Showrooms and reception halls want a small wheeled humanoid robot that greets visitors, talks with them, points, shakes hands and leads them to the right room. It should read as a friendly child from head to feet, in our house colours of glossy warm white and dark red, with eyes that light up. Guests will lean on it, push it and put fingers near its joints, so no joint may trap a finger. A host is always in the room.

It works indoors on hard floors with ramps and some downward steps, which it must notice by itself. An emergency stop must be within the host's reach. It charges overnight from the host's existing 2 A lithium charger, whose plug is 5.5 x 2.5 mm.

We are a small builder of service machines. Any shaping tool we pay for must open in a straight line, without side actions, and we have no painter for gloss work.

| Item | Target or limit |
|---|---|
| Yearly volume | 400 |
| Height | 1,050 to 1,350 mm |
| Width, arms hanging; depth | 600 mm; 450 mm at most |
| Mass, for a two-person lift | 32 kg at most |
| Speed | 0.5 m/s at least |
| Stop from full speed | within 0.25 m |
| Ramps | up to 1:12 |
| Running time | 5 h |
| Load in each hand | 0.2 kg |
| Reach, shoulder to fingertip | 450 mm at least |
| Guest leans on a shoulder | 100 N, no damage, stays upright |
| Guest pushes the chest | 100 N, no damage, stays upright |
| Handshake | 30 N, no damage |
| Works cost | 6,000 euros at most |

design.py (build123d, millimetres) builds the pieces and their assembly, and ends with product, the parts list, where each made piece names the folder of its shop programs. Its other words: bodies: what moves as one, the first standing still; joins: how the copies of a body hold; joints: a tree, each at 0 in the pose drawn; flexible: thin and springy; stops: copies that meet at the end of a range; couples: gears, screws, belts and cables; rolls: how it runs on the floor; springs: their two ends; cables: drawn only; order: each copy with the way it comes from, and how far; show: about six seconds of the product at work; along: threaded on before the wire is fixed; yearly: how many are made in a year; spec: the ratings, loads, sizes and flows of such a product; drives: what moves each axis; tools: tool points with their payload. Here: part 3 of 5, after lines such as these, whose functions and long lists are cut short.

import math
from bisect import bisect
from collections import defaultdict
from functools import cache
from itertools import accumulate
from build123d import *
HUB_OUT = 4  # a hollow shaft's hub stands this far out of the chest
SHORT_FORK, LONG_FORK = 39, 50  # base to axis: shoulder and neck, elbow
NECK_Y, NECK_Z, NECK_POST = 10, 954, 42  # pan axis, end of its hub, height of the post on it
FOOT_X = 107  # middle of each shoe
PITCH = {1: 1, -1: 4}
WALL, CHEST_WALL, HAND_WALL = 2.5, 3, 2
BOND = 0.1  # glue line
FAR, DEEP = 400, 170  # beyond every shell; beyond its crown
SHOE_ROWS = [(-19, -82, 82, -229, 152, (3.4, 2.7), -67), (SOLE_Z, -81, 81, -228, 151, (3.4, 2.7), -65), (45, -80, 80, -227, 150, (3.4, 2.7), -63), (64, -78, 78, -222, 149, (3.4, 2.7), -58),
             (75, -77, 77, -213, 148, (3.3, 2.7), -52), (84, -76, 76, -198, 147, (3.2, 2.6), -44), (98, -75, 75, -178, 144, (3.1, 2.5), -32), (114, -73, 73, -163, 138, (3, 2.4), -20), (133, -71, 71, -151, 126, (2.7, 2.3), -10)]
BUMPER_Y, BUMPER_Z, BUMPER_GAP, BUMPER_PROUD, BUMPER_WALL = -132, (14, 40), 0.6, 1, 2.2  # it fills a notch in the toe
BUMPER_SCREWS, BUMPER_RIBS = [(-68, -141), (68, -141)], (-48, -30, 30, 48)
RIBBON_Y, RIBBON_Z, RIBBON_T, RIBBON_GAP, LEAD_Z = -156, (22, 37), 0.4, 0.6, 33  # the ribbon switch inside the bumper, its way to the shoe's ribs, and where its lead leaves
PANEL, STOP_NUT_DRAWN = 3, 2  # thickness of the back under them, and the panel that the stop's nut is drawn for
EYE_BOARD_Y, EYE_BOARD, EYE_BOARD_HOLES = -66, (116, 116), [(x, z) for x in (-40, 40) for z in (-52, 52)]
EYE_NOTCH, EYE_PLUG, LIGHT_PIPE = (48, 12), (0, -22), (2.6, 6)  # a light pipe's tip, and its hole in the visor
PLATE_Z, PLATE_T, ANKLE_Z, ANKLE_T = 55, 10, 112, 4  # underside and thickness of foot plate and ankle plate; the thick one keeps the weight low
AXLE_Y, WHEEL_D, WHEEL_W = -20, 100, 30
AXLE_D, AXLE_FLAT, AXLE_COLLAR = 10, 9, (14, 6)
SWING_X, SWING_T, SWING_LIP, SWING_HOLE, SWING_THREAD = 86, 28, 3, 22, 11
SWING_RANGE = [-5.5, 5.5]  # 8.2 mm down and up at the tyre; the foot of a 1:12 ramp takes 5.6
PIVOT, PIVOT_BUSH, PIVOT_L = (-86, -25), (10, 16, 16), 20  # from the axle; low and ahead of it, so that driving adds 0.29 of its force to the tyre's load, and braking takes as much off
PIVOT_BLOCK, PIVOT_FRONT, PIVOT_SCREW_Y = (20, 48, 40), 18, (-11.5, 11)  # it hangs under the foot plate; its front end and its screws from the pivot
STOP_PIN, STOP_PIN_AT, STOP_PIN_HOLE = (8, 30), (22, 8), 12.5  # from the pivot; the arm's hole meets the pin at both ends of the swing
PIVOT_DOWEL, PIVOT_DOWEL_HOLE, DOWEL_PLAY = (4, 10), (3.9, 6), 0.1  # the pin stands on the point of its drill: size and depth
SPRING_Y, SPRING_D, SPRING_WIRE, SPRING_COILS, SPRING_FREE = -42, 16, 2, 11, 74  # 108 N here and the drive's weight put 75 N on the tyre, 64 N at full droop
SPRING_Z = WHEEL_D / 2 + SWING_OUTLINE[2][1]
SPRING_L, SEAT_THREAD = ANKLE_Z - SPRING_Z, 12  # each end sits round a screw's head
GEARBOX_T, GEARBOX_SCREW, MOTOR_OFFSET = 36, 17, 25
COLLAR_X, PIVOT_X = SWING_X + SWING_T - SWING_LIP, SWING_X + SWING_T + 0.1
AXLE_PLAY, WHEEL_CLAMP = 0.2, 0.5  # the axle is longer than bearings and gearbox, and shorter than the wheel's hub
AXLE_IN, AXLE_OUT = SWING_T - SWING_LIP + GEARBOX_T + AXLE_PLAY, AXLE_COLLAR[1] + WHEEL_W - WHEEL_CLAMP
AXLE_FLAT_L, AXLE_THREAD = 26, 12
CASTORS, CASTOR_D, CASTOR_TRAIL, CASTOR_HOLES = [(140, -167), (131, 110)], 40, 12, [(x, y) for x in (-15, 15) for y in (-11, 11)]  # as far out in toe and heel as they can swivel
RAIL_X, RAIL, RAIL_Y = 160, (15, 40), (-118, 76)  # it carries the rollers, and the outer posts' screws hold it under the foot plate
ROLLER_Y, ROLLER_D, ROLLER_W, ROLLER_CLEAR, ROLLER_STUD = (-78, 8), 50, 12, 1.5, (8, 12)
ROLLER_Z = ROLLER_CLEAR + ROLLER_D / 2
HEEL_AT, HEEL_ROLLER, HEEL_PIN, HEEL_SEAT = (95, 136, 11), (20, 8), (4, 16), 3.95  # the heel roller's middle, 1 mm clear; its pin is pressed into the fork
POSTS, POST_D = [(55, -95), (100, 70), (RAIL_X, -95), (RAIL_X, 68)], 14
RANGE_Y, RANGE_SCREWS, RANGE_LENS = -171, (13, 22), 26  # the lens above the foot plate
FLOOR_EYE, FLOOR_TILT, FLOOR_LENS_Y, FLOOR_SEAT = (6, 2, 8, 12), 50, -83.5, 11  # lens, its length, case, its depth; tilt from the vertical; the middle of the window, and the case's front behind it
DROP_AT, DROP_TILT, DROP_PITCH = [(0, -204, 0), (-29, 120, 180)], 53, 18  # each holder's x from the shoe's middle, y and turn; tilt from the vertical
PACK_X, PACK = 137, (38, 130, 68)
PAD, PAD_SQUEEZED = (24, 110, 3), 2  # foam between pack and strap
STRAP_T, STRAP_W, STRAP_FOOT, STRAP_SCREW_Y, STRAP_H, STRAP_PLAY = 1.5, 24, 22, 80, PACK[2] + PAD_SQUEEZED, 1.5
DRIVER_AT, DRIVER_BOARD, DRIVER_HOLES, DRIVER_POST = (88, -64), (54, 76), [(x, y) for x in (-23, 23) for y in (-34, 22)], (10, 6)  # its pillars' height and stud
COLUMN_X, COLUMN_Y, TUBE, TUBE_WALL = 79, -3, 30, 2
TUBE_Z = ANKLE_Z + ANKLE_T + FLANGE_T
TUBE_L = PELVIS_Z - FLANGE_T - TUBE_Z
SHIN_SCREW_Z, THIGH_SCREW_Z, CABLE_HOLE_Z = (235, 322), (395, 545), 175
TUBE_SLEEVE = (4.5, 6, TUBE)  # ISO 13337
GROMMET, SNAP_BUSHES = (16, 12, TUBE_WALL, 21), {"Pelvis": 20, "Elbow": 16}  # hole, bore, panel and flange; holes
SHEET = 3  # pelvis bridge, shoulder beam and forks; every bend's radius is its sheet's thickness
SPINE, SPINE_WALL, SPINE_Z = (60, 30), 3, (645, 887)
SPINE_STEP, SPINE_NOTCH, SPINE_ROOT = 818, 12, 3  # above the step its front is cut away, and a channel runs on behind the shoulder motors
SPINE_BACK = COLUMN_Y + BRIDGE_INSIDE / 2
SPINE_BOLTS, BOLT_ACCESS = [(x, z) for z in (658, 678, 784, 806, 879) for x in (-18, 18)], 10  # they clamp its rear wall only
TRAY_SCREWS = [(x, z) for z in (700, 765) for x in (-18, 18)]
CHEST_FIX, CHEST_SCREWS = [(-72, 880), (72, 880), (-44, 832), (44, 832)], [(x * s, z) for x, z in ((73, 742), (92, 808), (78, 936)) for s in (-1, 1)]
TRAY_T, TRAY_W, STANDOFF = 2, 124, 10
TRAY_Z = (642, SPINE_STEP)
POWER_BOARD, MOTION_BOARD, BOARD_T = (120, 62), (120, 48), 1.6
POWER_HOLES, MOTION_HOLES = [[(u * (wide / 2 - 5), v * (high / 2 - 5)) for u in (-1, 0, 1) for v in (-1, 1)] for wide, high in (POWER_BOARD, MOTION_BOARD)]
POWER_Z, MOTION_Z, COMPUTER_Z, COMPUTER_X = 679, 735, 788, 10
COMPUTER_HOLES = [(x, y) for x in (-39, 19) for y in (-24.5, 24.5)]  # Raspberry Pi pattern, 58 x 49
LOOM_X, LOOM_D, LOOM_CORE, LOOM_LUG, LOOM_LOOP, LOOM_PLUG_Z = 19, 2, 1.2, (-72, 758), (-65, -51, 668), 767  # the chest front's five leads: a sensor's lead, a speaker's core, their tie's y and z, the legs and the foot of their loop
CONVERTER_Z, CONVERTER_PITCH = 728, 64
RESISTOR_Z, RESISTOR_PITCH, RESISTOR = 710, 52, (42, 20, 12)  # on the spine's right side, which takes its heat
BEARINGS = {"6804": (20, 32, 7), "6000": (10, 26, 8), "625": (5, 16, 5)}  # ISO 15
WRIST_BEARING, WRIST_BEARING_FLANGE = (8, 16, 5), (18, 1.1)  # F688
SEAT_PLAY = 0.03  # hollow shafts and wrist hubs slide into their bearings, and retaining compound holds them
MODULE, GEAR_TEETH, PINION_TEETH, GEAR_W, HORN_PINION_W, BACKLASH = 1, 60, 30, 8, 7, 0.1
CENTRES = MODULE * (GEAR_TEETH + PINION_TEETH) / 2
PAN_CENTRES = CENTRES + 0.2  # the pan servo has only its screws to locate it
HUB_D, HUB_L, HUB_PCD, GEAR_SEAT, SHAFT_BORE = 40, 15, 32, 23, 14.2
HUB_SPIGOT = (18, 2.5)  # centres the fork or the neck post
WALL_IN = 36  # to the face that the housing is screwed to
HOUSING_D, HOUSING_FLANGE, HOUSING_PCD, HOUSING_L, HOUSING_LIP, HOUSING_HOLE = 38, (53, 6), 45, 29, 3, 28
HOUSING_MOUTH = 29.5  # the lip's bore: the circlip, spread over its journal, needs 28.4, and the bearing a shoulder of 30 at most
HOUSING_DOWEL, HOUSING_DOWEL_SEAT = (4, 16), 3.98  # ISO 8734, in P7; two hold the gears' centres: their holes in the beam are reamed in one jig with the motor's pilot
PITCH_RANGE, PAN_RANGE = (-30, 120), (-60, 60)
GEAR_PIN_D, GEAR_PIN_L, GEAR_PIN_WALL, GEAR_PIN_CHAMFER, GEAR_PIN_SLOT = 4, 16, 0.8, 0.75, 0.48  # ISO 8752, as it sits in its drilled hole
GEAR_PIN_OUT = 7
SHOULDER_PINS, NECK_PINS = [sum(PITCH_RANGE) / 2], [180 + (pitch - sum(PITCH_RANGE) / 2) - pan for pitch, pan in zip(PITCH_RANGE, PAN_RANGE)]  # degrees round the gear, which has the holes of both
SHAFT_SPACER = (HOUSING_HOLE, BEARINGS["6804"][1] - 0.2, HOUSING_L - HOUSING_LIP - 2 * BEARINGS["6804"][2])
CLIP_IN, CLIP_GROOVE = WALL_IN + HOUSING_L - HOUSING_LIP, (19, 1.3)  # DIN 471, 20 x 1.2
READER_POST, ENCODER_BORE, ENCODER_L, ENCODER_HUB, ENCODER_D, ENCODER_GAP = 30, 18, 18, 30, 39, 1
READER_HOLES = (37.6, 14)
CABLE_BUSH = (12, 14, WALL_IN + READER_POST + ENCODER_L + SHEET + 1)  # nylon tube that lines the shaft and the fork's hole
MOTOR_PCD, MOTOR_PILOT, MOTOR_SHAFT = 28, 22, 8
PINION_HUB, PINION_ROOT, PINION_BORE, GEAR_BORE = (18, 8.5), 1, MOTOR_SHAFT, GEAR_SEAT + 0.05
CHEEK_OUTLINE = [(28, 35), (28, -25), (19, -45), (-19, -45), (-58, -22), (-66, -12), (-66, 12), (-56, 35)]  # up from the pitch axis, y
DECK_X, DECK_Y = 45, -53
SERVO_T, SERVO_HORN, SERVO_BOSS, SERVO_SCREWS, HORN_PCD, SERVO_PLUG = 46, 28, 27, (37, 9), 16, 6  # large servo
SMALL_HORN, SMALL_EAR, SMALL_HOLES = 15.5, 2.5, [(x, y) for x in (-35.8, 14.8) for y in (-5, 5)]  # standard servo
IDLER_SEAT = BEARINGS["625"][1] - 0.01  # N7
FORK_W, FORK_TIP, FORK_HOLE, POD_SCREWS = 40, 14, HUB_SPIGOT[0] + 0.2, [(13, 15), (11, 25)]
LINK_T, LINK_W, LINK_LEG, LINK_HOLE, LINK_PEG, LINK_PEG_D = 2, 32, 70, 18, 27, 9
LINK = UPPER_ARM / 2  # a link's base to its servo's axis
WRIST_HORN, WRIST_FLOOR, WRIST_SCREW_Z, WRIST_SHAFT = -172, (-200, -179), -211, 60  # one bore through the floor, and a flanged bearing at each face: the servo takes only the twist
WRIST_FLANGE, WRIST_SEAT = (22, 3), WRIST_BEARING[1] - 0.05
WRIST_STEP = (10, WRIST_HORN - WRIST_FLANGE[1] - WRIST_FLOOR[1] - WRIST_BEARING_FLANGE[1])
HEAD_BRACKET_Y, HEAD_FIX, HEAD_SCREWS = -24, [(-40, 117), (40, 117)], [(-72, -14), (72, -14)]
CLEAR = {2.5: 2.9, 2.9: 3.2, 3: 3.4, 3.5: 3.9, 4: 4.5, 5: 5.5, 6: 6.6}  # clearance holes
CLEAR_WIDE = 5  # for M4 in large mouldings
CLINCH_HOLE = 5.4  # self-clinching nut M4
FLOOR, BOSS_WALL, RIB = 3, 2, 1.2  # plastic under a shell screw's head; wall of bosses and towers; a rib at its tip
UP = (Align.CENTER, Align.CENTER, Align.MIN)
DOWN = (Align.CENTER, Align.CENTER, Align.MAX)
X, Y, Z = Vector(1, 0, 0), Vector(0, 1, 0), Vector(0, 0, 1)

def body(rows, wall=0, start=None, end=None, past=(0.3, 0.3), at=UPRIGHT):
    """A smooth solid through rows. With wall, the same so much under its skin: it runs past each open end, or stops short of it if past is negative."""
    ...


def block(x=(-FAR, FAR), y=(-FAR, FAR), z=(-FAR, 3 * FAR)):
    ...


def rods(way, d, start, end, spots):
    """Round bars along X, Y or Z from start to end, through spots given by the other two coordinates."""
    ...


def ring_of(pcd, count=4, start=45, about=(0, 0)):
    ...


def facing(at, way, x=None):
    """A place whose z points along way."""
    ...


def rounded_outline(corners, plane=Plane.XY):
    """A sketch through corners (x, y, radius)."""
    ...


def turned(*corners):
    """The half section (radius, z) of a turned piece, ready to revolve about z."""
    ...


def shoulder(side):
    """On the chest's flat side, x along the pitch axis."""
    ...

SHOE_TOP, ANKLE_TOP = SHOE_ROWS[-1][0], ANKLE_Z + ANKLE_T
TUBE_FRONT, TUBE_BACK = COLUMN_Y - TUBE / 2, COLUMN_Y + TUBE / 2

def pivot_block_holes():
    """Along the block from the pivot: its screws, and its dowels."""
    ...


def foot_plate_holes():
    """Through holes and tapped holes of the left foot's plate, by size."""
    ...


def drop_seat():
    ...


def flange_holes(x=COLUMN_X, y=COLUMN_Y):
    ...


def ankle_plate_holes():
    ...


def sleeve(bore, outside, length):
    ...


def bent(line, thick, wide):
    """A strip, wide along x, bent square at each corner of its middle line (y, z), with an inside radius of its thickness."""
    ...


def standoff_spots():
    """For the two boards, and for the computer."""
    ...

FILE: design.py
def make_board_tray():
    with BuildPart() as tray:
        with BuildSketch():
            with Locations((0, sum(TRAY_Z) / 2)):
                RectangleRounded(TRAY_W, TRAY_Z[1] - TRAY_Z[0], 4)
        extrude(amount=TRAY_T)
        add(rods(Z, CLEAR[3], 0, TRAY_T, TRAY_SCREWS) + rods(Z, 4.2, 0, TRAY_T, sum(standoff_spots(), [])), mode=Mode.SUBTRACT)
    return tray.part


DECK_Z = NECK_Z - WALL_IN  # underside of the neck deck
CHEEK_IN = HUB_OUT - WALL_IN  # inner face of a cheek, from the chest's side


def reader_spots():
    """On a cheek, as (y, up)."""
    return [(-READER_HOLES[0], way * READER_HOLES[1]) for way in (1, -1)]


def pan_servo_holes():
    return [(x, NECK_Y - PAN_CENTRES + y) for x, y in SMALL_HOLES]


def make_shoulder_beam():
    """One sheet: a web behind, the neck deck bent forward on top, and a cheek bent forward at each end."""
    high, low, tangent, mid = CHEEK_OUTLINE[0][0], CHEEK_OUTLINE[-1][0], CHEEK_IN - SHEET, SHEET / 2
    dowel = HOUSING_DOWEL[0] + DOWEL_PLAY
    with BuildPart() as cheek:
        strip = bent([(tangent - 4, SPINE_BACK + mid), (CHEEK_IN + mid, SPINE_BACK + mid), (CHEEK_IN + mid, CHEEK_OUTLINE[0][1] - 1)], SHEET, high - low)
        add(strip.moved(Plane((0, 0, (high + low) / 2), x_dir=Z, z_dir=Y).location))
        extrude(rounded_outline([(y, z, 0 if y == CHEEK_OUTLINE[0][1] else 6) for z, y in CHEEK_OUTLINE], Plane.YZ.offset(CHEEK_IN)), amount=SHEET, dir=X)
        holes = [(HOUSING_HOLE, [(0, 0)]), (CLEAR[4], ring_of(HOUSING_PCD)), (dowel, ring_of(HOUSING_PCD, 2, 0)), (MOTOR_PILOT, [(0, -CENTRES)]), (CLEAR[3], ring_of(MOTOR_PCD, about=(0, -CENTRES)) + reader_spots())]
        add([rod for d, spots in holes for rod in rods(X, d, CHEEK_IN, CHEEK_IN + SHEET, spots)], mode=Mode.SUBTRACT)
    left = cheek.part.moved(shoulder(1))
    top, foot = [(shoulder(1) * Pos(tangent - 4, 0, z)).position for z in (high, low)]
    half = [(SPINE[0] / 2, SPINE_BOLTS[4][1] - 10, 6), (SPINE[0] / 2 + 8, SPINE_STEP, 10), (foot.X - 8, foot.Z - 1, 0), (foot.X, foot.Z, 0), (top.X, top.Z, 0), (top.X - 30, DECK_Z - 7, 4)]
    with BuildPart() as beam:
        extrude(rounded_outline(half + [(-x, z, r) for x, z, r in half[::-1]], Plane.XZ.offset(-SPINE_BACK)), amount=SHEET, dir=Y)
        add([left, left.mirror(Plane.YZ), bent([(SPINE_BACK + mid, DECK_Z - 8), (SPINE_BACK + mid, DECK_Z + mid), (DECK_Y, DECK_Z + mid)], SHEET, 2 * DECK_X)])
        for d, spots in ((CLEAR[5], SPINE_BOLTS[4:]), (CLINCH_HOLE, CHEST_FIX)):
            add(rods(Y, d, SPINE_BACK, SPINE_BACK + SHEET, spots), mode=Mode.SUBTRACT)
        for d, spots in ((HOUSING_HOLE, [(0, NECK_Y)]), (CLEAR[4], ring_of(HOUSING_PCD, about=(0, NECK_Y))), (dowel, ring_of(HOUSING_PCD, 2, 0, (0, NECK_Y))), (3, pan_servo_holes())):
            add(rods(Z, d, DECK_Z, DECK_Z + SHEET, spots), mode=Mode.SUBTRACT)
        with BuildSketch(Plane.XY.offset(DECK_Z)):  # window of the pan servo
            with Locations((-10.25, NECK_Y - PAN_CENTRES)):
                RectangleRounded(43.5, 23, 0.5)
        extrude(amount=SHEET, mode=Mode.SUBTRACT)
    return beam.part


def make_housing():
    seat, (flange, thick) = BEARINGS["6804"][1] / 2, HOUSING_FLANGE
    with BuildPart() as housing:
        revolve(turned((seat + 0.5, 0), (flange / 2, 0), (flange / 2, -thick), (HOUSING_D / 2, -thick), (HOUSING_D / 2, 0.5 - HOUSING_L), (HOUSING_D / 2 - 0.5, -HOUSING_L),
                       (HOUSING_MOUTH / 2, -HOUSING_L), (HOUSING_MOUTH / 2, HOUSING_LIP - HOUSING_L), (seat, HOUSING_LIP - HOUSING_L), (seat, -0.5)), Axis.Z)
        add(rods(Z, 4, -thick, 0, ring_of(HOUSING_PCD)), mode=Mode.SUBTRACT)  # M4
        add(rods(Z, HOUSING_DOWEL_SEAT, -thick, 0, ring_of(HOUSING_PCD, 2, 90)), mode=Mode.SUBTRACT)
    return housing.part


def make_shaft_spacer():
    return sleeve(*SHAFT_SPACER)


def shaft_outline():
    """Radius and place of each corner, from the inner end out to the hub's spigot."""
    journal, step, end = (BEARINGS["6804"][0] - SEAT_PLAY) / 2, -WALL_IN - READER_POST, -WALL_IN - READER_POST - ENCODER_L
    spigot, high = HUB_SPIGOT
    return [(ENCODER_BORE / 2 - 0.5, end), (ENCODER_BORE / 2, end + 0.5), (ENCODER_BORE / 2, step), (journal - 0.5, step), (journal, step + 0.5), (journal, -WALL_IN), (GEAR_SEAT / 2 - 0.5, -WALL_IN),
            (GEAR_SEAT / 2, 0.5 - WALL_IN), (GEAR_SEAT / 2, -HUB_L), (HUB_D / 2, -HUB_L), (HUB_D / 2, -0.5), (HUB_D / 2 - 0.5, 0), (spigot / 2, 0), (spigot / 2, high - 0.5), (spigot / 2 - 0.5, high)]


def make_hollow_shaft():
    outline = shaft_outline()
    with BuildPart() as shaft:
        revolve(turned((SHAFT_BORE / 2, outline[0][1]), *outline, (SHAFT_BORE / 2, outline[-1][1])), Axis.Z)
        with BuildSketch(Plane.XY.offset(-CLIP_IN)):
            Circle(HUB_D / 2)
            Circle(CLIP_GROOVE[0] / 2, mode=Mode.SUBTRACT)
        extrude(amount=-CLIP_GROOVE[1], mode=Mode.SUBTRACT)
        add(rods(Z, 4, -HUB_L, 0, ring_of(HUB_PCD, 8, 0)), mode=Mode.SUBTRACT)  # M4: four for the gear, four for the fork
    return shaft.part


def toothed(count):
    """Involute spur teeth, 20 degrees, one of them on +x."""
    pitch = MODULE * count / 2
    base = pitch * math.cos(math.radians(20))
    involute = lambda r: math.tan(a := math.acos(min(base / r, 1))) - a
    flank = [(r, (math.pi * MODULE / 2 - BACKLASH) / (2 * pitch) + involute(pitch) - involute(r)) for r in (pitch - 1.25 * MODULE, pitch, pitch + MODULE)]
    edges = []
    for k in range(count):
        up, down, following = [[Vector(r * math.cos(a), r * math.sin(a)) for r, half in flank for a in [2 * math.pi * j / count + way * half]] for j, way in ((k, -1), (k, 1), (k + 1, -1))]
        edges += [Edge.make_three_point_arc(*up), Edge.make_line(up[2], down[2]), Edge.make_three_point_arc(*down[::-1]), Edge.make_line(down[0], following[0])]
    return Face(Wire(edges))


def gear_pin_holes():
    return [ring_of(HOUSING_PCD, 1, angle)[0] for angle in SHOULDER_PINS + NECK_PINS]


def make_gear():
    with BuildPart() as gear:
        extrude(toothed(GEAR_TEETH), amount=GEAR_W, dir=Z)
        Hole(GEAR_BORE / 2)
        with PolarLocations(HUB_PCD / 2, 4):
            Hole(CLEAR[4] / 2)
        with Locations(*gear_pin_holes()):
            Hole(GEAR_PIN_D / 2)
    return gear.part


def make_motor_pinion():
    hub, length = PINION_HUB
    with BuildPart() as pinion:
        extrude(toothed(PINION_TEETH), amount=GEAR_W, dir=Z)
        Cylinder(hub / 2, length, align=DOWN)
        fillet(pinion.edges().filter_by(GeomType.CIRCLE).filter_by_position(Axis.Z, -0.1, 0.1).sort_by(SortBy.LENGTH)[-1], PINION_ROOT)
        Hole(PINION_BORE / 2)
        add(rods(X, 5, 0, hub, [(0, -length / 2)]), mode=Mode.SUBTRACT)  # M5 set screw, on the shaft's flat
    return pinion.part


def make_horn_pinion():
    with BuildPart() as pinion:
        extrude(toothed(PINION_TEETH), amount=HORN_PINION_W, dir=Z)
        Hole(PINION_BORE / 2)
        with PolarLocations(HORN_PCD / 2, 4, 45):
            Hole(CLEAR[3] / 2)
    return pinion.part


def fork(length, hole):
    """Stands on its base; the servo's horn is screwed to the cheek at +y, its idler bearing sits in the other."""
    leg, mid = SERVO_HORN + SHEET / 2, SHEET / 2
    with BuildPart() as part:
        add(bent([(-leg, length + FORK_TIP + 1), (-leg, mid), (leg, mid), (leg, length + FORK_TIP + 1)], SHEET, FORK_W))
        extrude(rounded_outline([(-FORK_W / 2, -1, 0), (FORK_W / 2, -1, 0), (FORK_W / 2, length - 20, 0), (FORK_TIP, length + FORK_TIP, FORK_TIP), (-FORK_TIP, length + FORK_TIP, FORK_TIP), (-FORK_W / 2, length - 20, 0)], Plane.XZ),
                amount=FAR, both=True, mode=Mode.INTERSECT)
        add(rods(Z, CLEAR[4], 0, SHEET, ring_of(HUB_PCD)) + rods(Z, hole, 0, SHEET, [(0, 0)]), mode=Mode.SUBTRACT)
        add(rods(Y, CLEAR[3], 0, FAR, [(0, length), *ring_of(HORN_PCD, about=(0, length))]) + rods(Y, IDLER_SEAT, 0, -FAR, [(0, length)]), mode=Mode.SUBTRACT)
    return part.part


def pod_screw_holes():
    return [(way * x, z) for x, z in POD_SCREWS for way in (1, -1)]


def make_short_fork():
    with BuildPart() as part:
        add(fork(SHORT_FORK, FORK_HOLE))
        add(rods(Y, 3, 0, FAR, pod_screw_holes()), mode=Mode.SUBTRACT)  # M3
    return part.part


def make_elbow_fork():
    return fork(LONG_FORK, SNAP_BUSHES["Elbow"])


def link_screws():
    return [(way * SERVO_SCREWS[1], LINK - SERVO_SCREWS[0]) for way in (1, -1)]


def make_link():
    leg, mid = (SERVO_T + LINK_T) / 2, LINK_T / 2
    with BuildPart() as link:
        add(bent([(-leg, LINK_LEG), (-leg, mid), (leg, mid), (leg, LINK_LEG)], LINK_T, LINK_W))
        fillet(link.edges().filter_by(Axis.Y).group_by(Axis.Z)[-1], 4)
        add(rods(Z, CLEAR[4], 0, LINK_T, ring_of(HUB_PCD)) + rods(Z, LINK_HOLE, 0, LINK_T, [(0, 0)]), mode=Mode.SUBTRACT)
        add(rods(Y, CLEAR[3], -FAR, FAR, link_screws()) + rods(Y, LINK_PEG_D, -FAR, FAR, [(0, LINK_PEG)]), mode=Mode.SUBTRACT)
    return link.part


def make_head_bracket():
    top, mid, wide = LINK, LINK_T / 2, 2 * HEAD_FIX[1][0] + 18
    with BuildPart() as bracket:
        add(bent([(LINK_W / 2 + 2, top + mid), (HEAD_BRACKET_Y - mid, top + mid), (HEAD_BRACKET_Y - mid, HEAD_FIX[0][1] + 9)], LINK_T, wide))
        add(rods(Z, CLEAR[4], top, top + LINK_T, ring_of(HUB_PCD)) + rods(Y, CLEAR_WIDE, -FAR, 0, HEAD_FIX), mode=Mode.SUBTRACT)
    return bracket.part


def wrist_hub_outline():
    """From the tip of its shaft to the face that lies on the horn."""
    r, (flange, thick), (step, length) = (WRIST_BEARING[0] - SEAT_PLAY) / 2, WRIST_FLANGE, WRIST_STEP
    return [(r - 0.5, WRIST_SHAFT), (r, WRIST_SHAFT - 0.5), (r, thick + length), (step / 2, thick + length), (step / 2, thick), (flange / 2, thick), (flange / 2, 0)]


def make_wrist_hub():
    with BuildPart() as hub:
        revolve(turned((0, WRIST_SHAFT), *wrist_hub_outline(), (0, 0)), Axis.Z)
        add(rods(Z, CLEAR[3], 0, WRIST_FLANGE[1], ring_of(HORN_PCD)) + rods(Y, 3, -FAR, FAR, [(0, WRIST_HORN - WRIST_SCREW_Z)]), mode=Mode.SUBTRACT)  # M3 across
    return hub.part


# ---------------------------------------------------------------- circuit boards
def bare_board(size, holes):
    with BuildPart() as board:
        with BuildSketch():
            Rectangle(*size)
            with Locations(*holes):
                Circle(1.6, mode=Mode.SUBTRACT)
        extrude(amount=BOARD_T)
    return board.part


def make_power_board():
    return bare_board(POWER_BOARD, POWER_HOLES)


def make_motion_board():
    return bare_board(MOTION_BOARD, MOTION_HOLES)


def make_wheel_driver():
    return bare_board(DRIVER_BOARD, DRIVER_HOLES)


def make_eye_board():
    with BuildPart() as board:
        add(bare_board(EYE_BOARD, EYE_BOARD_HOLES))
        with Locations((0, EYE_BOARD[1] / 2)):  # the camera's lead passes here
            Box(*EYE_NOTCH, 10, align=(Align.CENTER, Align.MAX, Align.CENTER), mode=Mode.SUBTRACT)
    return board.part


# ---------------------------------------------------------------- standard parts
HEADS = {"ISO7380": {3: (5.7, 1.65), 4: (7.6, 2.2), 5: (9.5, 2.75), 6: (10.5, 3.3)}, "ISO4762": {3: (5.5, 3), 4: (7, 4), 5: (8.5, 5), 6: (10, 6)}, "ISO7045": {2.5: (5, 2.1)},
         "TAPPING": {2.9: (5.5, 2.4), 3.5: (6.6, 2.9)}}


def make_screw(kind, d, length):
    head, high = HEADS[kind][d]
    tip = (0.1 * d, 0.8 * d) if kind == "TAPPING" else (0.38 * d, 0.12 * d)
    with BuildPart() as screw:
        revolve(turned((0, -length), (tip[0], -length), (d / 2, tip[1] - length), (d / 2, 0), (head / 2, 0), (head / 2, high, 0.1 * d if kind == "ISO4762" else 0.75 * high), (0, high)), Axis.Z)
        with BuildSketch(Plane.XY.offset(high)):
            if kind in ("ISO7380", "ISO4762"):
                RegularPolygon(0.35 * d, 6)
            else:
                Rectangle(0.9 * d, 0.2 * d)
                Rectangle(0.2 * d, 0.9 * d)
        extrude(amount=-0.55 * high, mode=Mode.SUBTRACT)
    return screw.part


def make_hexagon(flats, d, high):
    """A nut or a standoff."""
    with BuildPart() as nut:
        with BuildSketch():
            RegularPolygon(flats / 2, 6, major_radius=False)
            Circle(d / 2, mode=Mode.SUBTRACT)
        extrude(amount=high)
    return nut.part


def make_driver_post():
    high, stud = DRIVER_POST
    with BuildPart() as post:
        add(make_hexagon(5.5, 3, high))
        add(rods(Z, 3, -stud, 3, [(0, 0)]))
    return post.part


def make_pin(d, length, align=UP):
    with BuildPart() as pin:
        Cylinder(d / 2, length, align=align)
        chamfer(pin.edges(), 0.1 * d)
    return pin.part


def make_tube_sleeve():
    bore, d, length = TUBE_SLEEVE
    with BuildPart() as pin:
        revolve(turned((bore / 2, 0), (d / 2 - 0.375, 0), (d / 2, -1.3), (d / 2, 1.3 - length), (d / 2 - 0.375, -length), (bore / 2, -length)), Axis.Z)
        add(block((-0.36, 0.36), (-d, 0)), mode=Mode.SUBTRACT)
    return pin.part


def make_gear_pin():
    with BuildPart() as pin:
        with Locations((0, 0, -GEAR_PIN_L / 2)):
            Cylinder(GEAR_PIN_D / 2, GEAR_PIN_L)
            chamfer(pin.edges().filter_by(GeomType.CIRCLE), GEAR_PIN_CHAMFER, 0.5 * GEAR_PIN_WALL)
            Cylinder(GEAR_PIN_D / 2 - GEAR_PIN_WALL, GEAR_PIN_L, mode=Mode.SUBTRACT)
        with Locations((0, -GEAR_PIN_D / 2, -GEAR_PIN_L / 2)):
            Box(GEAR_PIN_SLOT, GEAR_PIN_D, GEAR_PIN_L, mode=Mode.SUBTRACT)
    return pin.part


def make_insert():
    with BuildPart() as insert:
        Cylinder(2.5, 8, align=DOWN)
        Hole(2)
    return insert.part


def make_clinch_nut():
    with BuildPart() as nut:
        revolve(turned((2, -0.9), (CLINCH_HOLE / 2, -0.9), (CLINCH_HOLE / 2, 0), (3.95, 0), (3.95, 2), (2, 2)), Axis.Z)
    return nut.part


def make_snap_bush(hole):
    """Its panel lies under z = 0; two fingers, rooted at its far end, spring out behind it."""
    r, bore, back, end = hole / 2 - 0.05, hole / 2 - 1.2, -SHEET - 0.1, -11
    with BuildPart() as bush:
        revolve(turned((bore, 1.5, 0.6), (r + 1.5, 1.5), (r + 1.5, 0), (r, 0), (r, end), (bore, end)), Axis.Z)
        add(block(y=(-2.5, 2.5), z=(end + 1.5, back + 0.6)), mode=Mode.SUBTRACT)
        fingers = revolve(turned((bore, back), (r + 0.45, back), (r, end + 3), (r, end), (bore, end)), Axis.Z, mode=Mode.PRIVATE)
        add(fingers & block(y=(-1.7, 1.7)))
    return bush.part


def make_tube_grommet():
    hole, bore, panel, flange = GROMMET
    half = [(hole / 2, 0), (flange / 2, 0), (flange / 2, 2, 0.8), (bore / 2, 2, 0.4)]
    with BuildPart() as grommet:
        revolve(turned(*half, *[(r, -panel - z, *more) for r, z, *more in half[::-1]]), Axis.Z)
    return grommet.part


def make_pack_pad():
    with BuildPart() as pad:
        Box(*PAD, align=UP)
    return pad.part


def race(bore, outside, wide, outer):
    split = bore + 0.32 * (outside - bore)
    return sleeve(split + 0.5, outside, wide) if outer else sleeve(bore, split, wide)


def make_race(size, outer):
    return race(*BEARINGS[size], outer)


def make_flanged_race():
    flange, thick = WRIST_BEARING_FLANGE
    with BuildPart() as ring:
        add([race(*WRIST_BEARING, outer=True), sleeve(WRIST_BEARING[1] - 1, flange, thick)])
    return ring.part


def make_circlip():
    with BuildPart() as clip:
        with BuildSketch():
            with Locations((-0.5, 0)):
                Circle(11.6)
            with Locations((11.2, 2.4), (11.2, -2.4)):
                Circle(2)
                Circle(0.9, mode=Mode.SUBTRACT)
            Circle(CLIP_GROOVE[0] / 2, mode=Mode.SUBTRACT)
            Rectangle(20, 1.2, align=(Align.MIN, Align.CENTER), mode=Mode.SUBTRACT)
        extrude(amount=1.2)
    return clip.part


def make_pivot_screw():
    with BuildPart() as screw:
        revolve(turned((0, 7), (8, 7, 0.6), (8, 0), (4.99, 0), (4.99, -PIVOT_L), (4, -PIVOT_L), (4, -PIVOT_L - 13), (0, -PIVOT_L - 13)), Axis.Z)
        with BuildSketch(Plane.XY.offset(7)):
            RegularPolygon(2.5, 6, major_radius=False)
        extrude(amount=-4, mode=Mode.SUBTRACT)
    return screw.part


def make_wheel_spring():
    return sleeve(SPRING_D - 2 * SPRING_WIRE, SPRING_D, SPRING_L)


def socket(at, way, wide=10, x=None):
    """The keyed socket that a unit's lead plugs into, wide along x."""
    with Locations(facing(at, way, x)):
        Box(wide, 5, 4, align=UP)
        with Locations((0, 0, 4)):
            Box(wide - 1.6, 3.4, 3, align=DOWN, mode=Mode.SUBTRACT)


def flatted_bore(start, end, flat_from, flat_to):
    return rods(Z, AXLE_D + 0.04, start, end, [(0, 0)])[0].cut(block(x=(AXLE_FLAT - AXLE_D / 2 + 0.02, FAR), z=(flat_from, flat_to)))


def make_wheel_hub():
    rim = WHEEL_D / 2 - 9
    with BuildPart() as hub:
        revolve(turned((0, 0), (12, 0), (12, 12), (rim - 4, 12), (rim - 4, 0), (rim, 0), (rim, WHEEL_W), (rim - 4, WHEEL_W), (rim - 4, 18), (12, 18), (12, WHEEL_W), (0, WHEEL_W)), Axis.Z)
        add(flatted_bore(0, WHEEL_W, WHEEL_W - AXLE_FLAT_L + 2, FAR), mode=Mode.SUBTRACT)
        with PolarLocations(24.5, 6):
            Hole(7)
    return hub.part


def make_tyre():
    with BuildPart() as tyre:
        revolve(turned((WHEEL_D / 2 - 9, 0), (WHEEL_D / 2, 0, 6), (WHEEL_D / 2, WHEEL_W, 6), (WHEEL_D / 2 - 9, WHEEL_W)), Axis.Z)
    return tyre.part


def make_wheel_motor():
    with BuildPart() as motor:
        with BuildSketch():
            with Locations((0, 10)):
                RectangleRounded(48, 68, 7)
        extrude(amount=GEARBOX_T / 2, both=True)
        add(rods(X, 35, 23, 98, [(MOTOR_OFFSET, 0)]) + rods(X, 30, 98, 112, [(MOTOR_OFFSET, 0)]))  # motor and encoder
        socket((-24, 33, 0), -X, 14, Z)
        Hole(7.7)
        with GridLocations(2 * GEARBOX_SCREW, 2 * GEARBOX_SCREW, 2, 2):
            Hole(CLEAR[4] / 2)
    return motor.part


def make_wheel_motor_output():
    with BuildPart() as output:
        Cylinder(7.5, GEARBOX_T, align=UP)
        add(flatted_bore(0, GEARBOX_T, -FAR, AXLE_FLAT_L - 2), mode=Mode.SUBTRACT)
    return output.part


def make_castor_plate():
    with BuildPart() as plate:
        with BuildSketch():
            RectangleRounded(40, 32, 4)
            with Locations(*CASTOR_HOLES):
                Circle(CLEAR[4] / 2, mode=Mode.SUBTRACT)
        extrude(amount=-2)
        Cylinder(12, 5, align=DOWN)
        Cylinder(3, 10, align=DOWN)  # kingpin
        with Locations((0, 0, -10)):
            Cylinder(5, 1.5, align=DOWN)
    return plate.part


def make_castor_fork():
    axle = CASTOR_D / 2 - PLATE_Z
    with BuildPart() as part:
        extrude(rounded_outline([(-11, -5.1, 0), (13, -5.1, 0), (CASTOR_TRAIL + 6, axle - 5, 4), (CASTOR_TRAIL - 5, axle - 5, 4), (-11, -11, 0)], Plane.YZ), amount=10.5, both=True)
        add([block((-9, 9), z=(-FAR, -9.9)), *rods(Z, 6.2, -FAR, 0, [(0, 0)])], mode=Mode.SUBTRACT)
        add(rods(X, 5, -10, 10, [(CASTOR_TRAIL, axle)]))
    return part.part


def make_castor_wheel():
    with BuildPart() as wheel:
        revolve(turned((2.6, -8.5), (CASTOR_D / 2, -8.5, 4), (CASTOR_D / 2, 8.5, 4), (2.6, 8.5)), Axis.Z)
    return wheel.part


def make_roller_stud():
    """Its collar lies on z = 0, and a key turns it from the roller's side."""
    d, length = ROLLER_STUD
    with BuildPart() as stud:
        revolve(turned((0, -length), (d / 2, -length), (d / 2, 0), (7, 0), (7, 0.9), (5, 0.9), (5, ROLLER_W - 0.9), (7, ROLLER_W - 0.9), (7, ROLLER_W + 1), (0, ROLLER_W + 1)), Axis.Z)
        with BuildSketch(Plane.XY.offset(ROLLER_W + 1)):
            RegularPolygon(2.5, 6, major_radius=False)
        extrude(amount=-5, mode=Mode.SUBTRACT)
    return stud.part


def make_heel_roller():
    (d, tread), bore = HEEL_ROLLER, HEEL_PIN[0] + 0.05
    with BuildPart() as roller:
        revolve(turned((bore / 2, -tread / 2), (d / 2, -tread / 2, 1.5), (d / 2, tread / 2, 1.5), (bore / 2, tread / 2)), Axis.Z)
    return roller.part


def make_side_roller():
    with BuildPart() as roller:
        revolve(turned((5.05, 1), (ROLLER_D / 2, 1, 2), (ROLLER_D / 2, ROLLER_W + 1, 2), (7.2, ROLLER_W + 1), (7.2, ROLLER_W - 1), (5.05, ROLLER_W - 1)), Axis.Z)
    return roller.part


def make_pack():
    with BuildPart() as pack:
        Box(*PACK, align=UP)
        fillet(pack.edges(), 3)
        socket((-PACK[0] / 2, -45, PACK[2] / 2), -X, 14)
    return pack.part


def eared_module(size, pitch, plugs):
    """A potted module on a base plate with a screw hole at each end."""
    with BuildPart() as module:
        with BuildSketch():
            RectangleRounded(pitch + 8, size[1], 3)
            with GridLocations(pitch, 1, 2, 1):
                Circle(CLEAR[3] / 2, mode=Mode.SUBTRACT)
        extrude(amount=2)
        Box(*size, align=UP)
        with Locations((0, 0, size[2])):
            with GridLocations(4, 1, int(size[0] / 4) - 1, 1):  # cooling fins
                Box(2, size[1] - 2, 3, align=DOWN, mode=Mode.SUBTRACT)
        for x, way, z, wide in plugs:
            socket((x, way * size[1] / 2, z), Y * way, wide, X)
    return module.part


def make_converter():
    return eared_module((CONVERTER_PITCH - 10, 40, 18), CONVERTER_PITCH, [(0, 1, 8, 10), (0, -1, 8, 16)])


def make_braking_resistor():
    with BuildPart() as resistor:
        add(eared_module(RESISTOR, RESISTOR_PITCH, []))
        with Locations((-RESISTOR[0] / 2, 0, 0)):
            Box(14, 10, RESISTOR[2], align=(Align.MIN, Align.CENTER, Align.MIN))
        socket((7 - RESISTOR[0] / 2, 0, RESISTOR[2]), Z, 8, X)
    return resistor.part


def make_range_sensor():
    with BuildPart() as sensor:
        Box(14, 12, RANGE_LENS + 3.5, align=UP)
        add(block((-7, 7), (0, RANGE_SCREWS[1] + 4), (0, 3)))
        add(block((-3.5, 3.5), (-6.4, 0), (RANGE_LENS - 2, RANGE_LENS + 2)))  # its own glass, with a baffle between sender and receiver
        socket((0, 6, RANGE_LENS - 8), Y, 8, X)
        add(rods(Z, CLEAR[3], 0, 3, [(0, y) for y in RANGE_SCREWS]), mode=Mode.SUBTRACT)
    return sensor.part


def make_drop_sensor():
    with BuildPart() as sensor:
        Box(10, DROP_PITCH + 8, 2, align=DOWN)
        Box(10, DROP_PITCH - 8, 12, align=DOWN)
        add(rods(Z, 3.6, -13, 0, [(0, -2.3), (0, 2.3)]))
        socket((-5, 0, -7), -X, 7, Y)
        with GridLocations(1, DROP_PITCH, 1, 2):
            Hole(CLEAR[2.9] / 2)
    return sensor.part


def make_floor_sensor():
    d, length, case, deep = FLOOR_EYE
    with BuildPart() as sensor:
        Cylinder(d / 2, length, align=UP)
        chamfer(sensor.edges().group_by(Axis.Z)[-1], 0.5)
        Box(case, case, deep, align=DOWN)
        socket((0, 0, -deep), -Z, 7, X)
    return sensor.part


def make_bump_switch():
    """A ribbon that closes wherever the bumper presses it on a rib of the shoe; drawn as it is stuck on."""
    under = BUMPER_WALL - BUMPER_PROUD + BOND
    with BuildPart() as ribbon:
        add(body(SHOE_ROWS, under))
        add(block(y=(-FAR, RIBBON_Y), z=RIBBON_Z), mode=Mode.INTERSECT)
        add(body(SHOE_ROWS, under + RIBBON_T), mode=Mode.SUBTRACT)
    return ribbon.part


def make_shoulder_motor():
    with BuildPart() as motor:
        revolve(turned((0, -96.5), (17.9, -96.5, 1), (17.9, -39.5), (18, -39.5), (18, 0, 0.4), (MOTOR_PILOT / 2 - 0.02, 0), (MOTOR_PILOT / 2 - 0.02, 2.5, 0.4), (4.1, 2.5), (4.1, -7), (0, -7)), Axis.Z)
        add(rods(Z, 3, -7, 0, ring_of(MOTOR_PCD)), mode=Mode.SUBTRACT)
        socket((17, 0, -91), X, 8, Y)
    return motor.part


def make_shoulder_motor_shaft():
    with BuildPart() as shaft:
        with Locations((0, 0, -7)):
            Cylinder(MOTOR_SHAFT / 2 - 0.01, 27, align=UP)
        add(block(x=(MOTOR_SHAFT / 2 - 1, FAR), z=(5, FAR)), mode=Mode.SUBTRACT)
    return shaft.part


def make_encoder_ring():
    with BuildPart() as ring:
        Cylinder(ENCODER_D / 2, 10, align=UP)
        Cylinder(ENCODER_HUB / 2, ENCODER_L, align=UP)
        Hole(ENCODER_BORE / 2)
        add(rods(X, 4, 0, ENCODER_HUB, [(0, 14)]), mode=Mode.SUBTRACT)
    return ring.part


def make_encoder_reader():
    face = ENCODER_D / 2 + ENCODER_GAP
    with BuildPart() as reader:
        add(block((face, face + 25), (-17.5, 17.5), (0, 10)))
        fillet(reader.edges().filter_by(Axis.Z), 1.5)
        socket((face + 25, 0, 5), X, 10, Y)
        with Locations(*[(READER_HOLES[0], way * READER_HOLES[1], 10) for way in (1, -1)]):
            CounterBoreHole(CLEAR[3] / 2, 2.9, 3)
    return reader.part


def make_large_servo():
    with BuildPart() as servo:
        with Locations((15.25, 0, 0)):
            Box(60.5, 30.7, SERVO_T)
        fillet(servo.edges().filter_by(Axis.Z), 3)
        Cylinder(4, SERVO_BOSS, align=DOWN)  # carries the idler bearing
        for way in (1, -1):  # the bus goes in at one and on from the other
            socket((45.5, way * SERVO_PLUG, 0), X, 10, Z)
        add(rods(Z, 10.2, SERVO_T / 2 - 4, SERVO_T, [(0, 0)]) + rods(Z, 5, -SERVO_BOSS, 9 - SERVO_BOSS, [(0, 0)]), mode=Mode.SUBTRACT)
        for way in (1, -1):
            add(rods(Z, 3, way * SERVO_T / 2, way * (SERVO_T / 2 - 6), [(SERVO_SCREWS[0], k * SERVO_SCREWS[1]) for k in (1, -1)]), mode=Mode.SUBTRACT)
    return servo.part


def horn(top, d, stem, foot):
    with BuildPart() as part:
        add(rods(Z, d, top - 3, top, [(0, 0)]) + rods(Z, stem, foot, top, [(0, 0)]))
        add(rods(Z, 3, top - 3, top, ring_of(HORN_PCD)) + rods(Z, 3, top - 5, top, [(0, 0)]), mode=Mode.SUBTRACT)
    return part.part


def make_large_horn():
    return horn(SERVO_HORN, 24, 10, SERVO_T / 2 - 4)


def make_small_horn():
    return horn(SMALL_HORN, 22, 6, 8)


def make_small_servo():
    with BuildPart() as servo:
        add(block((-31.5, 10.5), (-10.25, 10.25), (-27.5, 10)))
        fillet(servo.edges().filter_by(Axis.Z), 1)
        add([block((-39.5, 18.5), (-10.25, 10.25), (0, SMALL_EAR)), *rods(Z, 13, 0, 12, [(0, 0)])])
        add(rods(Z, CLEAR[3], 0, SMALL_EAR, SMALL_HOLES) + rods(Z, 6.2, 8, 12, [(0, 0)]), mode=Mode.SUBTRACT)
        for way in (1, -1):
            socket((-20, way * SERVO_PLUG, -27.5), -Z, 10, X)
    return servo.part


def make_computer():
    with BuildPart() as computer:
        with BuildSketch():
            RectangleRounded(85, 56, 3)
            with Locations(*COMPUTER_HOLES):
                Circle(1.35, mode=Mode.SUBTRACT)
        extrude(amount=BOARD_T)
        add([block((25, 44), (y - 7, y + 7), (1, 16)) for y in (-19, -1, 17)] + [block((-35, 15), (22, 27), (1, 10)), block((-24, -4), (-8, 12), (1, 9))])  # sockets, header, heat sink
        socket((LOOM_X - COMPUTER_X, LOOM_PLUG_Z - COMPUTER_Z, BOARD_T), Z, 13, X)
    return computer.part


def make_speaker():
    with BuildPart() as speaker:
        with BuildSketch():
            RectangleRounded(40, 40, 3)
            with GridLocations(33, 33, 2, 2):
                Circle(1.6, mode=Mode.SUBTRACT)
        extrude(amount=2)
        with Locations((0, 0, 2)):
            Cone(18, 11, 8, align=UP)
        add(rods(Z, 30, 10, 20, [(0, 0)]))
        socket((0, 0, 20), Z, 6, X)
        Cone(17, 6, 6, align=UP, mode=Mode.SUBTRACT)
    return speaker.part


def barrel_unit(d, length, back):
    """A lens or button in a round barrel, on a small square board behind it."""
    with BuildPart() as unit:
        Cylinder(d / 2, length, align=UP)
        fillet(unit.edges().group_by(Axis.Z)[-1], 0.2 * d)
        Box(back, back, 3, align=DOWN)
        socket((0, 0, -3), -Z)
    return unit.part


def make_camera():
    return barrel_unit(8, 15, 14)


def make_presence_sensor():
    return barrel_unit(8, 9, 14)


def make_touch_button():
    return barrel_unit(12, 11, 16)


def make_panel_unit(thread, flat, collar, high, deep):
    """The fixed part of a switch or socket that a nut holds in the back. A flat keeps it from turning, and its lead plugs in behind."""
    with BuildPart() as unit:
        Cylinder(collar / 2, high, align=UP)
        chamfer(unit.edges().group_by(Axis.Z)[-1], 0.5)
        Cylinder(thread / 2, deep, align=DOWN)
        add(block(y=(flat - thread / 2, FAR), z=(-deep, 0)), mode=Mode.SUBTRACT)
        with Locations((0, 0, high)):
            Hole(0.27 * thread, high + 8)
        socket((0, 0, -deep), -Z, 8, X)
    return unit.part


def make_stop_button():
    with BuildPart() as button:
        revolve(turned((0, -13), (11, -13), (11, 0), (14.75, 0), (14.75, 11, 1.2), (9.2, 11), (9.2, -1), (0, -1)), Axis.Z)
    return button.part


def make_stop_head():
    with BuildPart() as head:
        revolve(turned((0, 10.2), (9.02, 10.2), (9.02, 20), (20, 20, 1.5), (20, 39, 9.5), (0, 39)), Axis.Z)
        with BuildSketch(Plane.XY.offset(39)):  # arrows that show the way to turn
            with PolarLocations(0, 3):
                SlotArc(Edge.make_circle(7.6, end_angle=60), 1.4)
            with PolarLocations(7.6, 3):
                RegularPolygon(2.8, 3, rotation=30)
        extrude(amount=-0.7, mode=Mode.SUBTRACT)
    return head.part

def make_stop_button_nut():
    with BuildPart() as nut:
        with BuildSketch(Plane.XY.offset(-STOP_NUT_DRAWN)):
            Circle(14.5)
            Circle(11, mode=Mode.SUBTRACT)
            with PolarLocations(14.5, 12):
                Circle(1.45, mode=Mode.SUBTRACT)
        extrude(amount=-6)
    return nut.part


def make_stop_contacts():
    """A shallow block with two contacts. It clips on from behind, once the nut is tight."""
    with BuildPart() as contacts:
        with BuildSketch(Plane.XY.offset(-13)):
            RectangleRounded(29.5, 29.5, 6)
        extrude(amount=-10)
        socket((-14.75, 0, -19), -X, 12, Y)
    return contacts.part


def make_switch_button():
    with BuildPart() as button:
        revolve(turned((0, -4), (5.3, -4), (5.3, 5, 1), (0, 5)), Axis.Z)
    return button.part


# ---------------------------------------------------------------- where each copy goes, and in what order
PLACES, BODIES = defaultdict(list), defaultdict(list, frame=[])
JOINS, JOINTS, STOPS, COUPLES, SPRINGS, WHEELS, DRIVES, TOOLS, ORDER = [], [], [], [], [], [], [], [], []
SIDES, WORLD = {1: "left", -1: "right"}, Location()


def point(frame, *at):
    return (frame * Pos(*at)).position


def along(frame, way):
    return point(frame, *way) - frame.position


def fit(name, link, *places):
    """Sets copies of a piece on a link, and gives their names."""
    names = [f"{name}-{len(PLACES[name]) + k + 1}" for k in range(len(places))]
    PLACES[name] += places
    BODIES[link] += names
    return names


def put(names, way=None, travel=0, frame=WORLD):
    return {"put": names} if way is None else {"put": names, "from": along(frame, way), "travel": travel}


def screws(name, link, frame, way, face, spots, well=0):
    """The step that sets screws or nuts on a face that looks along way, through spots given by the other two coordinates."""
    k = [abs(v) for v in way].index(1)
    length = float(name.rpartition("x")[2]) if "crew" in name else 8
    return put(fit(name, link, *[frame * facing((*spot[:k], face, *spot[k:]), way) for spot in spots]), way, length + well + 2, frame)


def group(name, *steps):
    ORDER.append({"group": name, "steps": list(steps)})
    return ["@" + name]


def join(names, to, how):
    JOINS.extend([name, other, how] for name in names for other in to)
    return names


def bearing(size, inner, outer, place):
    return fit(f"Bearing {size} inner ring", inner, place) + fit(f"Bearing {size} outer ring", outer, place)


def hinge(name, on, moves, frame, axis, reach=None, **more):
    JOINTS.append({"name": name, "type": "hinge", "on": on, "moves": moves, "at": frame.position, "axis": along(frame, axis), **({"range": reach} if reach else {}), **more})


def drive(joint, unit, rated, peak, speed):
    DRIVES.append({"joint": joint, "by": unit, "rated": rated, "peak": peak, "speed": speed})


def sided(side, spots):
    return [(side * x, y) for x, y in spots]


def plate_at(side, z, thick):
    """The right foot's plates are the left one's, turned over."""
    return Pos(0, 0, z) if side > 0 else Pos(0, 0, z + thick) * Rot(0, 180, 0)


def wheel_drive(side):
    """Swing arm, axle, wheel, gear motor, pivot block and spring: one module."""
    name, out = SIDES[side], X * side
    arm, wheel, high, middle = f"{name} swing arm", f"{name} wheel", WHEEL_D / 2, side * (SWING_X + SWING_T / 2)
    on_arm, on_axle = facing((side * (SWING_X + SWING_T), AXLE_Y, high), -out, -Y * side), facing((side * COLLAR_X, AXLE_Y, high), out, Z)
    pivot, seat, wide = Pos(0, AXLE_Y + PIVOT[0], high + PIVOT[1]), Pos(middle, AXLE_Y + SPRING_Y, SPRING_Z), BEARINGS["6000"][2]
    on_block = pivot * Pos(side * (PIVOT_X + PIVOT_BLOCK[0] / 2), 0, 0)
    lever, mount, spring = fit(f"{name.title()} swing arm", arm, on_arm), fit("Pivot block", "frame", on_block), fit("Wheel spring", "frame", seat)
    pin = join(fit("Stop pin", "frame", on_block * facing((side * PIVOT_BLOCK[0] / 2, *STOP_PIN_AT), -out)), mount, "press")
    dowels = join(fit("Pivot dowel", "frame", *[Pos(on_block.position.X, pivot.position.Y + y, PLATE_Z - PIVOT_DOWEL_HOLE[1]) for _, y in pivot_block_holes()[1]]), mount, "press")  # m6 in H7
    outer, inner = [bearing("6000", wheel, arm, on_arm * Pos(0, 0, z)) for z in (SWING_LIP, SWING_T - wide)]
    motor = fit("Wheel motor", arm, facing((side * (SWING_X - GEARBOX_T / 2), AXLE_Y, high), X, Y)) + fit("Wheel motor output", wheel, on_axle * Pos(0, 0, AXLE_PLAY - AXLE_IN))
    hub, tyre = [fit(piece, wheel, on_axle * Pos(0, 0, AXLE_COLLAR[1])) for piece in ("Wheel hub", "Tyre")]
    hinge(f"{name} suspension", "frame", arm, Pos(middle, 0, 0) * pivot, X, SWING_RANGE)  # the wheel drops only where the floor falls away between the castors
    hinge(wheel, arm, wheel, Pos(side * (COLLAR_X + AXLE_COLLAR[1] + WHEEL_W / 2), AXLE_Y, high), X)
    STOPS.extend({"joint": f"{name} suspension", "at": end, "between": lever + pin} for end in SWING_RANGE)
    SPRINGS.append({"copy": spring[0], "from": ["frame", point(seat, 0, 0, SPRING_L)], "to": [arm, seat.position]})
    drive(wheel, motor, 1.5, 4, 630)  # the drivers cap it here, at 0.55 m/s; the gears run backward too: pushed, the robot rolls away, and the drivers follow the push
    WHEELS.append([wheel, *tyre])
    carrier = group(f"{name} pivot block", put(mount), put(pin, out, 32), put(dowels, Z, 8))
    steps = [put(lever), screws("Screw M6x10", arm, seat, Z, 0, [(0, 0)]), put(join(fit("Pivot bush", arm, on_arm * Pos(-side * PIVOT[0], PIVOT[1], 2)), lever, "press"), out, 20),
             put(outer, -out, 28), put(fit("Axle spacer", arm, on_arm * Pos(0, 0, SWING_LIP + wide)), -out, 20), put(inner, -out, 10), put(fit("Axle", wheel, on_axle), out, 68), put(carrier, out, 14),
             put(fit("Pivot screw", "frame", pivot * facing((side * (PIVOT_X - PIVOT_L), 0, 0), -out)), -out, 45), put(motor, -out, 40),
             screws("Cap screw M4x45", arm, on_arm, Z, SWING_T + GEARBOX_T, [(u * GEARBOX_SCREW, v * GEARBOX_SCREW) for u in (-1, 1) for v in (-1, 1)]), put(hub + tyre, out, 35)]
    for way, end in ((1, AXLE_OUT + WHEEL_CLAMP), (-1, -AXLE_IN)):
        steps += [screws("Axle washer", wheel, on_axle, Z * way, end, [(0, 0)]), screws("Screw M5x10", wheel, on_axle, Z * way, end + way, [(0, 0)])]
    return group(f"{name} wheel drive", *steps, put(spring, Z, 20))


def drop_seats(side):
    """Holder and sensor, at the toe and at the heel."""
    return [(place, place * drop_seat()) for x, y, turn in DROP_AT for place in [Pos(side * (FOOT_X + x), y, PLATE_Z) * Rot(0, 0, turn)]]


def drop_sensor(name, holder, seat):
    return put(group(name, put(fit("Drop holder", "frame", holder)), put(fit("Drop sensor", "frame", seat), -Z, 10, seat),
                     screws("Tapping screw 2.9x9.5", "frame", seat, -Z, -2, [(0, way * DROP_PITCH / 2) for way in (1, -1)])), -Z, 10)


def castor(name, x, y):
    swivel, axle = Pos(x, y, PLATE_Z), Pos(x, y + CASTOR_TRAIL, CASTOR_D / 2)
    wheel = fit("Castor wheel", f"{name} roller", axle * Rot(0, 90, 0))
    hinge(name, "frame", name, swivel, Z, holds_by="load")  # the floor steers it
    hinge(f"{name} roller", name, f"{name} roller", axle, X)
    WHEELS.append([f"{name} roller", *wheel])
    return put(fit("Castor plate", "frame", swivel) + fit("Castor fork", name, swivel) + wheel, -Z, 10)


def heel_roller(side):
    name, at = f"{SIDES[side]} heel roller", Pos(side * HEEL_AT[0], *HEEL_AT[1:])
    fork, axle = fit("Heel fork", "frame", at * Rot(0, 0, 90 - 90 * side)), at * Rot(0, 90, 0)
    hinge(name, "frame", name, axle, Z)
    return group(name, put(fork), put(fit("Heel roller", name, axle), -Z, 20), put(join(fit("Heel pin", "frame", axle * Pos(0, 0, -HEEL_PIN[1] / 2)), fork, "press"), X, 18))


def roller_rail(side):
    name, steps = SIDES[side], [put(fit("Roller rail", "frame", Pos(side * RAIL_X, 0, PLATE_Z)))]
    for end, y in zip(("front", "rear"), ROLLER_Y):
        roller, seat = f"{name} {end} side roller", facing((side * (RAIL_X + RAIL[0] / 2), y, ROLLER_Z), X * side)
        hinge(roller, "frame", roller, seat, Z)
        steps.append(put(fit("Roller stud", "frame", seat) + fit("Side roller", roller, seat), X * side, 15))
    return group(f"{name} rail", *steps)


def driver_seat(side):
    return Pos(side * DRIVER_AT[0], DRIVER_AT[1], ANKLE_TOP + DRIVER_POST[0])


def leg(side):
    """A foot with its drive and battery, and the column on it."""
    name, x, deck, top = SIDES[side], side * FOOT_X, PLATE_Z + PLATE_T, ANKLE_Z + ANKLE_T
    (through, tapped), (_, ankle_tapped) = foot_plate_holes(), ankle_plate_holes()
    wheel, plate, ankle = wheel_drive(side), fit("Foot plate", "frame", plate_at(side, PLATE_Z, PLATE_T)), fit("Ankle plate", "frame", plate_at(side, ANKLE_Z, ANKLE_T))
    tube = fit("Leg tube", "frame", Pos(side * COLUMN_X, COLUMN_Y, TUBE_Z))
    flanges = [join(fit("Leg flange", "frame", Pos(side * COLUMN_X, COLUMN_Y, z)), tube, "weld") for z in (top, TUBE_Z + TUBE_L)]
    sleeves = fit("Tube sleeve", "frame", *[facing((side * COLUMN_X, TUBE_FRONT, z), -Y) for z in SHIN_SCREW_Z + THIGH_SCREW_Z])  # they keep the shells' screws off the leads
    grommet = fit("Tube grommet", "frame", facing((side * COLUMN_X, TUBE_FRONT, CABLE_HOLE_Z), -Y))
    column = group(f"{name} column", put(tube), put(flanges[0], -Z, 10), put(flanges[1], Z, 10), put(join(sleeves, tube, "press"), Y, 32), put(join(grommet, tube, "snap"), -Y, 10), put(ankle, -Z, 10), screws("Screw M6x10", "frame", WORLD, -Z, ANKLE_Z, sided(side, flange_holes() + ankle_tapped[6])),
                   screws("Driver post", "frame", WORLD, Z, top, sided(side, ankle_tapped[3])), put(fit("Wheel driver", "frame", driver_seat(side)), Z, 20),
                   screws("Screw M3x6", "frame", driver_seat(side), Z, BOARD_T, DRIVER_HOLES))
    shoe, bumper = fit("Shoe", "frame", Pos(x, 0, 0)), fit("Bumper", "frame", Pos(x, 0, 0))
    band = group(f"{name} bumper", put(bumper), put(join(fit("Bump switch", "frame", Pos(x, 0, 0)), bumper, "glue"), Y, 100))
    cover = group(f"{name} shoe", put(shoe), put(join(fit("Toe window", "frame", Pos(x, 0, 0)), shoe, "glue"), -Z, 100), put(band, -Z, 45),
                  screws("Tapping screw 3.5x16", "frame", Pos(x, 0, 0), -Z, BUMPER_Z[1] - WALL, BUMPER_SCREWS, 24))
    pack = fit("Battery pack", "frame", Pos(side * PACK_X, 0, top + PACK[2] / 2) * Rot(0, 90 - 90 * side, 0) * Pos(0, 0, -PACK[2] / 2))
    return group(f"{name} leg", put(plate), *[castor(f"{name} {end} castor", *spot) for end, spot in zip(("toe", "heel"), sided(side, CASTORS))], screws("Screw M4x10", "frame", WORLD, -Z, PLATE_Z - 2, sided(side, tapped[4])),
                 *[drop_sensor(f"{name} {end} sensor", *places) for end, places in zip(("toe", "heel"), drop_seats(side))], put(heel_roller(side), -Z, 10),
                 screws("Tapping screw 2.9x19", "frame", WORLD, Z, deck, sided(side, through[2.9])),
                 put(fit("Range sensor", "frame", Pos(x, RANGE_Y, deck)), Z, 10), screws("Screw M3x8", "frame", WORLD, Z, deck + 3, sided(side, tapped[3])),
                 put(fit("Foot post", "frame", *[Pos(*spot, deck) for spot in sided(side, POSTS)]), Z, 60), screws("Screw M6x20", "frame", WORLD, -Z, PLATE_Z, sided(side, POSTS[:2])),
                 put(roller_rail(side), -Z, 10), screws("Screw M6x60", "frame", WORLD, -Z, PLATE_Z - RAIL[1], sided(side, POSTS[2:])),
                 put(column, Z, 20), screws("Screw M6x12", "frame", WORLD, Z, top, sided(side, POSTS)),
                 put(wheel, -Z, 115), screws("Screw M5x50", "frame", WORLD, -Z, PLATE_Z - PIVOT_BLOCK[2], sided(side, tapped[5])),
                 put(pack, Z, 20), put(join(fit("Pack pad", "frame", Pos(side * PACK_X, 0, top + PACK[2])), pack, "glue"), Z, 10), put(fit("Pack strap", "frame", Pos(side * PACK_X, 0, top)), Z, 75),
                 screws("Screw M4x6", "frame", WORLD, Z, top + STRAP_T, sided(side, ankle_tapped[4][:2])),
                 put(cover, Z, 640), screws("Screw M4x10", "frame", WORLD, Z, top + FLOOR, sided(side, ankle_tapped[4][2:]), 14))


def hollow_joint(name, link, hub, turned_hub, stops):
    """Steps that set a hollow shaft, with its gear and stop pins, in two bearings on the beam; and the gear."""
    wide, seat = BEARINGS["6804"][2], hub * Pos(0, 0, -WALL_IN)
    inner, outer = [bearing("6804", link, "frame", hub * Pos(0, 0, -z)) for z in (CLIP_IN, WALL_IN + wide)]
    shell = fit("Housing", "frame", seat)
    dowels = join(fit("Housing dowel", "frame", *[seat * Pos(*spot, -HOUSING_FLANGE[1]) for spot in ring_of(HOUSING_PCD, 2, 90)]), shell, "press")
    housing = group(f"{name} housing", put(shell), put(dowels, Z, 8, hub), put(inner, Z, 30, hub), put(fit("Shaft spacer", "frame", hub * Pos(0, 0, wide - CLIP_IN)), Z, 22, hub), put(outer, Z, 10, hub))
    shaft, gear = fit("Hollow shaft", link, turned_hub), fit("Gear", link, turned_hub * Pos(0, 0, -HUB_L - GEAR_W))
    join(outer[:1] + inner[:1], shaft, "glue")
    pegs = join(fit("Gear pin", link, *[turned_hub * Rot(0, 0, angle + 90) * Pos(0, -HOUSING_PCD / 2, GEAR_PIN_L - HUB_L - GEAR_W - GEAR_PIN_OUT) for angle in stops]), gear, "press")  # slot outward, so that it gives a little
    rotor = group(f"{name} shaft", put(shaft), put(group(f"{name} gear", put(gear), put(pegs, -Z, 12, hub)), -Z, 72, hub), screws("Screw M4x16", link, turned_hub, -Z, -HUB_L - GEAR_W, ring_of(HUB_PCD, start=0)),
                  put(join(fit("Cable bush", link, turned_hub * Pos(0, 0, SHEET + 0.5 - CABLE_BUSH[2])), shaft, "glue"), Z, 92, hub))
    clip = join(fit("Circlip", link, turned_hub * Pos(0, 0, -CLIP_IN - 1.2)), shaft, "snap")
    return [put(housing, -Z, 12, hub), screws("Screw M4x10", "frame", hub, Z, SHEET - WALL_IN, ring_of(HOUSING_PCD))], [put(rotor, Z, 60, hub), put(clip, -Z, 25, hub)], gear


def pinion_turn(angle):
    return Rot(0, 0, 180 / PINION_TEETH - angle * GEAR_TEETH / PINION_TEETH)


def shoulder_hub(side):
    return shoulder(side) * facing((side * HUB_OUT, 0, 0), X * side, -Z)


def shoulder_drive(side):
    """Steps that fit the pitch axis into the beam: shaft, encoder, gear motor and pinion."""
    name, hub, angle = SIDES[side], shoulder_hub(side), -side * PITCH[side]
    pitch, link, rotor = f"{name} shoulder pitch", f"{name} pod", f"{name} pinion"
    housing, shaft, gear = hollow_joint(pitch, link, hub, hub * Rot(0, 0, angle + 90 * (side < 0)), SHOULDER_PINS)  # the right gear sits a quarter turn on: its pin swings above the shaft, the left one's below
    on_motor, cheek = hub * Pos(CENTRES, 0, -WALL_IN), shoulder(side) * Pos(side * CHEEK_IN, 0, 0)
    on_pinion, reader = on_motor * Pos(0, 0, WALL_IN - HUB_L - GEAR_W) * pinion_turn(angle), cheek * facing((-side * READER_POST, 0, 0), -X * side, -Y)
    motor = fit("Shoulder motor", "frame", on_motor * Rot(0, 0, -90 * side)) + fit("Shoulder motor shaft", rotor, on_motor * pinion_turn(angle))
    pinion, ring = fit("Motor pinion", rotor, on_pinion), reader * Rot(0, 0, -angle)
    hinge(pitch, "frame", link, shoulder(side), -X, [end - PITCH[side] for end in PITCH_RANGE])
    hinge(rotor, "frame", rotor, on_motor, -Z * side)
    COUPLES.append({"follows": rotor, "drive": pitch, "ratio": -GEAR_TEETH / PINION_TEETH, "between": pinion + gear})
    drive(pitch, motor, 5.8, 8, 60)  # the bridge limits it so: in a handshake the arm follows at 17 N, with 4 N m on the gearbox
    sensor = group(f"{name} reader", put(fit("Encoder reader", "frame", reader)), put(fit("Reader post", "frame", *[cheek * facing((0, *spot), -X * side) for spot in reader_spots()]), -Z, 10, reader),
                 screws("Cap screw M3x12", "frame", reader, Z, 7, [(READER_HOLES[0], way * READER_HOLES[1]) for way in (1, -1)]))
    return [{"put": motor, "path": [along(hub, -Z * 21), -Y * 60]}, screws("Screw M3x8", "frame", on_motor, Z, SHEET, ring_of(MOTOR_PCD)), *housing,
            put(pinion, Z, 20, hub), screws("Set screw M5x6", rotor, on_pinion, X, PINION_HUB[0] / 2, [(0, -PINION_HUB[1] / 2)]), *shaft,
            put(fit("Encoder ring", link, ring), Z, 20, ring), screws("Set screw M4x6", link, ring, X, ENCODER_HUB / 2, [(0, 14)]),
            put(sensor, -Y, 40), screws("Screw M3x8", "frame", cheek, X * side, side * SHEET, reader_spots())]
